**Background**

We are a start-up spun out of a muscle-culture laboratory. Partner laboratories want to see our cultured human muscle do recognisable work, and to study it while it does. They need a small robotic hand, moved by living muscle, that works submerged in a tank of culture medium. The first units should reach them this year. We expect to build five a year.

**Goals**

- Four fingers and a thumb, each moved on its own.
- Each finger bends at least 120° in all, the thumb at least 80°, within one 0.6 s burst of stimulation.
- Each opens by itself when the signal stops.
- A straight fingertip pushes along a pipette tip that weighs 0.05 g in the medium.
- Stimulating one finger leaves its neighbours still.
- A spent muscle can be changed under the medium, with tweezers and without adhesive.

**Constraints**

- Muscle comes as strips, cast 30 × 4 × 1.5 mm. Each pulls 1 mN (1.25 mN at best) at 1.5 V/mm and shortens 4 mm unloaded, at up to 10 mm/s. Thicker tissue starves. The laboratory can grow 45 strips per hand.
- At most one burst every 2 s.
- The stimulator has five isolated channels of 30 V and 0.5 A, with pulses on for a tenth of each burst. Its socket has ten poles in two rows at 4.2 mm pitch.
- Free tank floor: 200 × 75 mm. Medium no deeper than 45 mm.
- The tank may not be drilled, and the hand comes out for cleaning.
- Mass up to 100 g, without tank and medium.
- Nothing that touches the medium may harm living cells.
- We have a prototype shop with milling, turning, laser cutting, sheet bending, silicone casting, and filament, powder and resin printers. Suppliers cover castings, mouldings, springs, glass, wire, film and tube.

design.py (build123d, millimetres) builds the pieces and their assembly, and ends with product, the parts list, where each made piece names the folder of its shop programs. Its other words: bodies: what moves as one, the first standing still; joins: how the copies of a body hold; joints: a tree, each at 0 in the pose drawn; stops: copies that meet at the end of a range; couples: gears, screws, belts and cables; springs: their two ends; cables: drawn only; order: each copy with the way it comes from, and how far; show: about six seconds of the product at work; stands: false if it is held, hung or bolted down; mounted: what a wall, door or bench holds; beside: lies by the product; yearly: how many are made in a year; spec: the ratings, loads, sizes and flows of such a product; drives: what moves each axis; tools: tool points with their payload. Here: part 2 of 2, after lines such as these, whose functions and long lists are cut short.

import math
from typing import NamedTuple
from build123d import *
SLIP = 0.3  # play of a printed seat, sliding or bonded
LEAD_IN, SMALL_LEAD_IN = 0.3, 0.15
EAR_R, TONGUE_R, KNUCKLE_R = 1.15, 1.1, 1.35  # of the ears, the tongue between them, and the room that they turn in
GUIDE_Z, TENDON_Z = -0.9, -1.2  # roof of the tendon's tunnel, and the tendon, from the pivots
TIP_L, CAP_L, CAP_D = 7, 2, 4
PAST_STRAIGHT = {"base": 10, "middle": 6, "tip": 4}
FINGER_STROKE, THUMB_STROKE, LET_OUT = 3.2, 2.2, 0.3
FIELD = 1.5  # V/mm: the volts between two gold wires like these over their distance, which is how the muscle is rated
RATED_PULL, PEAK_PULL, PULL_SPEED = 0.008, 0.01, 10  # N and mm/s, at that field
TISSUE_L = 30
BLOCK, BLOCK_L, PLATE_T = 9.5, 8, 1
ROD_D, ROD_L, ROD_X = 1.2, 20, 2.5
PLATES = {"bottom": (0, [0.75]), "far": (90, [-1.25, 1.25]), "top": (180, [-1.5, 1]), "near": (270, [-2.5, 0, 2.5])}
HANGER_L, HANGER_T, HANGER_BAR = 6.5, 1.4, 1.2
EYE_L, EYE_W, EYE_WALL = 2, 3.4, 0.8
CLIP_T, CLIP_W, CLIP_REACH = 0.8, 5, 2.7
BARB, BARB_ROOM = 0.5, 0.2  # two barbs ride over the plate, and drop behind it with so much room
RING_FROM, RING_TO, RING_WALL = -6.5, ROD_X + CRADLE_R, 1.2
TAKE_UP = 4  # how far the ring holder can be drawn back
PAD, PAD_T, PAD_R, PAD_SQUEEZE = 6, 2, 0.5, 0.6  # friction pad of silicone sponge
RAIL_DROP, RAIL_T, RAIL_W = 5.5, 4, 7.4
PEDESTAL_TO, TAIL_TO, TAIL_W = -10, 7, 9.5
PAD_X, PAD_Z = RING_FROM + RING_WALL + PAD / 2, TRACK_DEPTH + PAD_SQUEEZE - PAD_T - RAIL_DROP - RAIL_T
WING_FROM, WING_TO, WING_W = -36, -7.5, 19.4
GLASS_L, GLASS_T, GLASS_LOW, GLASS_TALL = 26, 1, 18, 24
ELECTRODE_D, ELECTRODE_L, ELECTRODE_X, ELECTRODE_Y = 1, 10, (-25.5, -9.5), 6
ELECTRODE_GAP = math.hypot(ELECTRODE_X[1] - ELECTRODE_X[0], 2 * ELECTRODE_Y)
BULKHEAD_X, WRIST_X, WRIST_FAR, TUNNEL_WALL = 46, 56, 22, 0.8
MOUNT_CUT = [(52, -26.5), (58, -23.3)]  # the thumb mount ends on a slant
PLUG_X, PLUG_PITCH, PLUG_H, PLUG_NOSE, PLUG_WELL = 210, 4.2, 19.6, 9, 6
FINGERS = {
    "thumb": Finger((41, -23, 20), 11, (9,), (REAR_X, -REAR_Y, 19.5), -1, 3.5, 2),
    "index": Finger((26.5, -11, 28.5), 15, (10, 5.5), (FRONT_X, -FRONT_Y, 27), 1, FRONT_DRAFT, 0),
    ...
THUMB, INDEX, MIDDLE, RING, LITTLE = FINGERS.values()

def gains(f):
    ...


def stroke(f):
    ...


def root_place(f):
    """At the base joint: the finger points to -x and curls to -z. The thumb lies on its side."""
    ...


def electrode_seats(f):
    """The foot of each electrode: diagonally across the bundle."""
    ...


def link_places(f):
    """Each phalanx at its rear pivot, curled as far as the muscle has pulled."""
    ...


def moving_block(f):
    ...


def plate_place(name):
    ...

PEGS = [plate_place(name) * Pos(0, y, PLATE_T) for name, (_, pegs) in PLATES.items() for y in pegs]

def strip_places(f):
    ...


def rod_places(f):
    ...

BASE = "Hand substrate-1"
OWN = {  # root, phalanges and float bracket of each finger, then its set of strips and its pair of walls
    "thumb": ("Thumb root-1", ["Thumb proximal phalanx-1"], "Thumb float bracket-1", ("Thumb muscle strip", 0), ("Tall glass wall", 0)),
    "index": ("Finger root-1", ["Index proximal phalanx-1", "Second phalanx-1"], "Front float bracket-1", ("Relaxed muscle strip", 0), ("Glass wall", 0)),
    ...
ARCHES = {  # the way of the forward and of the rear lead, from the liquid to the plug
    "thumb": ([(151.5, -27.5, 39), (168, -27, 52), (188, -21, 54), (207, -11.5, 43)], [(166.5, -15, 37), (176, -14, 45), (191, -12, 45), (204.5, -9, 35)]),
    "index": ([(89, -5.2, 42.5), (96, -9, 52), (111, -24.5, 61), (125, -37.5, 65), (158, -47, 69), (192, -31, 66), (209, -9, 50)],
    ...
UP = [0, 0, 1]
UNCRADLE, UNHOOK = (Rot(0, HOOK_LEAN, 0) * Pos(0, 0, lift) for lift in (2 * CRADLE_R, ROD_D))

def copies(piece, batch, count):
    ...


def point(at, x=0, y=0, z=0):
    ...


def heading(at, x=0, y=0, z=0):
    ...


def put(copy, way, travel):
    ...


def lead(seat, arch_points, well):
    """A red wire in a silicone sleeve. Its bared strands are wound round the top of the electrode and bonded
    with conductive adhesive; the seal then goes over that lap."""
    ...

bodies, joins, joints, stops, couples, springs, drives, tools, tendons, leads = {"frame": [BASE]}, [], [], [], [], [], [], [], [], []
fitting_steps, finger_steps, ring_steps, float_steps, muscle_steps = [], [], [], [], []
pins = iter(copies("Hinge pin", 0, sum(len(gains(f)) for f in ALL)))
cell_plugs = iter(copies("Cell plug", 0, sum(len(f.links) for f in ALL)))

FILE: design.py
for n, (name, f) in enumerate(FINGERS.items()):
    root_copy, links, bracket, strip_set, wall_pair = OWN[name]
    cap_copy, hanger_copy, ring_copy, pad_copy, float_copy = (f"{piece}-{n + 1}" for piece in ("Fingertip cap", "Hanger", "Ring holder", "Friction pad", "Float"))
    strips, anchors = copies(*strip_set, len(PEGS)), [copies("Anchor", 2 * n + end, len(PEGS)) for end in (0, 1)]
    muscle, carriage, setting, fixed_end = f"{name} muscle", f"{name} block", f"{name} tendon setting", f"{name} fixed end"

    # The bundle. Plates and core are bonded to the flat ribbon, dry. The strips are cast in a mould round their anchors, which are
    # pushed into the two flat sheets; these are rolled, and the rods pushed in. Here the same pieces come in their rolled places
    steps, holders = [], []
    for end, outward in enumerate((1, -1)):
        k = 2 * n + end + 1
        core_copy, ribbon_copy, rod_copy = f"Holder core-{k}", f"Holder ribbon-{k}", f"Locking rod-{k}"
        plates = {side: f"Holder {side} plate-{k}" for side in PLATES}
        pegged = list(zip(anchors[end], (side for side, (_, pegs) in PLATES.items() for _ in pegs)))
        joins += [[ribbon_copy, c, "glue"] for c in (core_copy, *plates.values())]
        joins += [[a, plates[side], "press"] for a, side in pegged] + [[rod_copy, plates[side], "press"] for side in ("near", "far")]
        # The tissue grows through the loops of its anchors and shrinks tight round them
        joins += [[c, a, "press"] for c, a in zip(strips[end::2], anchors[end][end::2])]
        steps += [{"put": [ribbon_copy], "in_place": "wound"}, *(put(plates[side], [outward, 0, 0], 10) for side in PLATES)]
        steps += [{"put": [a], "path": [heading(plate_place(side), z=PLATE_T + SLIP / 3), [-outward * BLOCK_L, 0, 0]]} for a, side in pegged[::-1]]
        steps += [put(core_copy, [outward, 0, 0], 10), put(rod_copy, [0, -1, 0], ROD_L)]
        holders.append([core_copy, ribbon_copy, rod_copy, *plates.values(), *anchors[end]])
    steps += [{"put": [c], "in_place": "poured"} for c in strips]
    ring_steps += [{"group": f"{name} ring", "steps": [{"put": [ring_copy]}, {"put": [pad_copy], "path": [[0, 0, PAD_T], [2 * PAD, 0, 0]]}]},
                   {"put": [f"@{name} ring"], "path": [[TAIL_TO - RING_FROM + LEAD_IN, 0, 0], [0, 0, 40]]}]
    float_steps.append({"group": f"{name} float", "steps": [{"put": [bracket]}, put(float_copy, UP, 5)]})
    muscle_steps += [{"group": f"{name} bundle", "steps": steps},
                     *({"put": [c], "path": [point(out), [0, 0, 30]]} for c, out in ((f"@{name} bundle", UNCRADLE), (hanger_copy, UNHOOK))),
                     {"put": [f"@{name} float"], "path": [[-BLOCK_L - BARB_ROOM - CLIP_T - SLIP, 0, 0], [0, 0, 20]]}]
    joins += [[f"Locking rod-{2 * n + 1}", ring_copy, "rests"], [pad_copy, ring_copy, "rests"], [bracket, plates["top"], "snap"], [float_copy, bracket, "glue"]]

    # The fixed end is set by hand, until the finger lies straight without slack. The whole stroke stays free at every setting
    bodies[fixed_end] = [ring_copy, pad_copy, *holders[0], *strips[::2]]
    joints.append({"name": setting, "type": "slide", "on": "frame", "moves": fixed_end, "at": point(Pos(f.station), PAD_X, 0, -RAIL_DROP - RAIL_T / 2), "axis": [1, 0, 0],
                   "range": [WING_TO - RING_FROM, TAKE_UP], "after": {muscle: round(stroke(f) - f.pulled, 2)}, "holds_by": [pad_copy, BASE]})
    stops += [{"joint": setting, "at": WING_TO - RING_FROM, "between": [ring_copy, BASE]}, {"joint": setting, "at": TAKE_UP, "between": [pad_copy, BASE]}]

    # The moving block has no guide: it hangs under its float, between tendon and muscle, and the finger's stops end its travel.
    bodies[carriage] = [*holders[1], *strips[1::2], bracket, float_copy]
    joints.append({"name": muscle, "type": "slide", "on": fixed_end, "moves": carriage, "at": point(moving_block(f)), "axis": [1, 0, 0],
                   "range": [round(travel - f.pulled, 2) for travel in (0 if f is THUMB else -LET_OUT, stroke(f))]})
    springs += [{"copy": c, "from": [carriage, point(at)], "to": [fixed_end, point(at, TISSUE_L - f.pulled)]} for c, at in zip(strips, strip_places(f))]
    drives.append({"joint": muscle, "by": strips[:2], "rated": RATED_PULL, "peak": PEAK_PULL, "speed": PULL_SPEED, "brake": False})

    # The hanger swings on its rod: the pull holds it level, and at rest it sinks onto its heel. The tendon's end at its eye counts with the block
    bail = f"{name} hanger"
    bodies[bail] = [hanger_copy]
    joints.append({"name": f"{bail} swing", "type": "hinge", "on": carriage, "moves": bail, "at": point(rod_places(f)[1]), "axis": [0, 1, 0],
                   "slack": True, "holds_by": "load"})

    # The finger is pinned link by link along its tendon. Its joints share that one pull, the tip moving first
    # and the base last; here each follows it in a fixed ratio
    parent, parent_copy, steps = "frame", root_copy, [{"put": [root_copy]}]
    palm_exit = (MOUNT_CUT[1][0] if f is THUMB else BULKHEAD_X) - f.base[0]
    way = [[carriage, point(rod_places(f)[1], -HANGER_L - EYE_L), [-1, 0, 0]]]
    way += [["frame", point(root_place(f), x, 0, TENDON_Z), [-1, 0, 0]] for x in (palm_exit, KNUCKLE_R)]
    parts = ("base", "tip") if f is THUMB else ("base", "middle", "tip")
    for part, link, at, gain, length in zip(parts, [*links, f"Tip phalanx-{n + 1}"], link_places(f), gains(f), (*f.links, TIP_L - CAP_L)):
        hinge, body, pin_copy = f"{name} {part} joint", f"{name} {part} link", next(pins)
        limits = [round(-gain * f.pulled - PAST_STRAIGHT[part], 2), round(gain * (stroke(f) - f.pulled), 2)]
        bodies[body] = [link, pin_copy]
        joins.append([pin_copy, link, "press"])
        joints.append({"name": hinge, "type": "hinge", "on": parent, "moves": body, "at": point(at), "axis": heading(at, y=-1), "range": limits})
        stops += [{"joint": hinge, "at": limit, "between": [link, parent_copy]} for limit in limits]
        couples.append({"follows": hinge, "drive": muscle, "ratio": gain, "cable": True})
        steps += [put(link, heading(at * Rot(0, gain * f.pulled / 2, 0), x=-1), 4), put(pin_copy, heading(at, y=-1), 5)]
        if part != "tip":
            plug_copy = next(cell_plugs)
            bodies[body].append(plug_copy)
            joins.append([plug_copy, link, "glue"])
            steps.append(put(plug_copy, heading(at, x=-1), 5))
        way += [[body, point(at, x, 0, TENDON_Z), heading(at, x=-1)] for x in (-KNUCKLE_R, KNUCKLE_R - length)]
        parent, parent_copy = body, link
    bodies[parent].append(cap_copy)
    # The tendon pulls cap and root home. Silicone, which peels off to change them, seals the cap all round and holds the root
    joins += [[cap_copy, parent_copy, "glue"], [root_copy, BASE, "glue"]]
    finger_steps += [{"group": f"{name} finger", "steps": [*steps, put(cap_copy, heading(at, x=-1), 4)]}, put(f"@{name} finger", [-1, 0, 0], 30)]
    # The tendon is parylene film 1 x 0.005, drawn as a thread
    tendons.append({"d": 0.1, "finish": "white plastic", "through": way})
    # The load is a pipette tip, by its weight in the liquid; it is pushed along, not lifted. The liquid carries the fingers too
    tools.append({"on": cap_copy, "at": point(at, -TIP_L), "payload_kg": 0.00005})

    # Glass walls, electrodes and leads
    walls, electrodes, seals = copies(*wall_pair, 2), copies("Electrode", n, 2), copies("Lead seal", n, 2)
    # Walls and electrodes are bedded in silicone, and each seal is filled with it
    joins += [[c, BASE, "glue"] for c in walls + electrodes] + [[s, e, "glue"] for s, e in zip(seals, electrodes)]
    fitting_steps += [put(c, UP, 30) for c in (walls, electrodes, seals)]
    for seat, arch_points, row in zip(electrode_seats(f), ARCHES[name], (0.5, -0.5)):
        leads += lead(seat, arch_points, Vector(PLUG_X + row * PLUG_PITCH, (n - 2) * PLUG_PITCH, PLUG_H))


def gesture(curled, seconds):
    """The named fingers curl, the others straighten."""
    return {"move": {f"{name} muscle": round(stroke(f) * (name in curled) - f.pulled, 2) for name, f in FINGERS.items()}, "seconds": seconds}


def made(material, finish, *names, **more):
    return {name: {"folder": name.lower().replace(" ", "_"), "material": material, "finish": finish, **more} for name in names}


# Living tissue comes from a culture laboratory. The four names are one strip, at four states of contraction.
STRIP = {"bought": "muscle tissue actuator, cultured human skeletal muscle, cast 30 x 4 x 1.5, 1 mN at 1.5 V/mm",
         "material": "silicone", "finish": "#e0dcc2 plastic", "grams": 0.05}

product = {
    "name": "Biohybrid hand with five muscle bundles",
    "yearly": 5,
    "pieces": {
        **made("resin", "clear #e0d68a plastic", "Hand substrate"),
        **made("resin", "translucent #c2c452 plastic", "Finger root", "Little root", "Thumb root", "Thumb proximal phalanx", "Index proximal phalanx",
               "Middle proximal phalanx", "Ring proximal phalanx", "Little proximal phalanx", "Second phalanx", "Long second phalanx", "Short second phalanx",
               "Tip phalanx", "Cell plug", "Fingertip cap", "Anchor"),
        **made("acrylic", "#c2c452 plastic", "Hinge pin"),
        **made("resin", "#d0d8ac plastic", "Holder core", "Holder bottom plate", "Holder far plate", "Holder top plate", "Holder near plate", "Push rest"),
        **made("acetal (POM)", "#d0d8ac plastic", "Locking rod"),
        **made("resin", "translucent #ddd8a2 plastic", "Hanger", "Ring holder", "Thumb float bracket", "Front float bracket", "Middle float bracket", "Little float bracket"),
        **made("PET", "clear", "Holder ribbon", flexible=True),
        **made("foam", "white plastic", "Float", "Friction pad"),
        **made("silicone", "clear", "Lead seal"),
        "Relaxed muscle strip": STRIP,
        "Thumb muscle strip": STRIP,
        "Shortened muscle strip": STRIP,
        "Contracted muscle strip": STRIP,
        "Glass wall": {"bought": f"slide glass {GLASS_L} x {GLASS_LOW} x {GLASS_T}, edges ground", "material": "glass", "finish": "clear", "grams": 1.2},
        "Tall glass wall": {"bought": f"slide glass {GLASS_L} x {GLASS_TALL} x {GLASS_T}, edges ground", "material": "glass", "finish": "clear", "grams": 1.6},
        "Electrode": {"bought": f"gold wire {ELECTRODE_D} x {ELECTRODE_L}", "material": "gold", "finish": "gold"},
        "Plug": {"bought": "keyed plug, 10 poles, 4.2 pitch, 9 A", "material": "PA6", "finish": "white plastic", "grams": 4},
    },
    "bodies": bodies,
    "joins": joins,
    "joints": joints,
    "stops": stops,
    "couples": couples,
    "springs": springs,
    "drives": drives,
    "tools": tools,
    # Supply: a bench stimulator, left out, with five isolated channels of charge-balanced biphasic pulses, 30 V, limited to 0.5 A each.
    # It gives 2 ms pulses at 50 Hz in bursts of 0.6 s, one burst in 2 s at most, and rests an hour after 10 minutes:
    # under 0.3 W a channel on average, and a burst warms the medium between two walls by 0.02 K.
    # Thumb, index, middle, ring and little muscle take channels 1 to 5: plug pole, lead, forward electrode, the medium
    # across the bundle (20 mm, about 0.3 A), rear electrode, lead, plug pole. The leads are AWG 26, finely stranded, and bear 2 A.
    # They are taped to the rim of the tank, which takes a pull off the electrodes
    # The stimulator's output switch cuts all five, and the fingers float open. There is no board, brake or sensor.
    # The medium closes each circuit and carries the floats and fingers; it and its tank are left out
    "cables": tendons + leads,
    # All bonding is done dry, and is cured, washed and sterilised. Bundles, hangers and floats go in last, under the medium and with no glue
    "order": [{"put": [BASE]}, *fitting_steps, put("Plug-1", UP, 30), put("Push rest-1", UP, 30), *finger_steps, *ring_steps, *float_steps, *muscle_steps],
    "show": [gesture([], 0.8), *(gesture([name], 0.6) for name in FINGERS), gesture(FINGERS, 0.7), gesture(["thumb", "ring", "little"], 0.8),
             {"move": {f"{name} muscle": 0 for name in FINGERS}, "seconds": 0.8}],
    # The hand overhangs its foot. Double-sided silicone tape holds that flat on the floor of the tank at once, and peels off for cleaning
    "stands": False,
    "mounted": [BASE],
    "beside": ["Plug-1", "Push rest-1"],
    "spec": {"grams": 92, "volts": round(FIELD * ELECTRODE_GAP), "loads": [{"on": c, "newtons": PEAK_PULL, "way": [-1, 0, 0]} for c in ("Locking rod-1", "Ring holder-1")]},
}
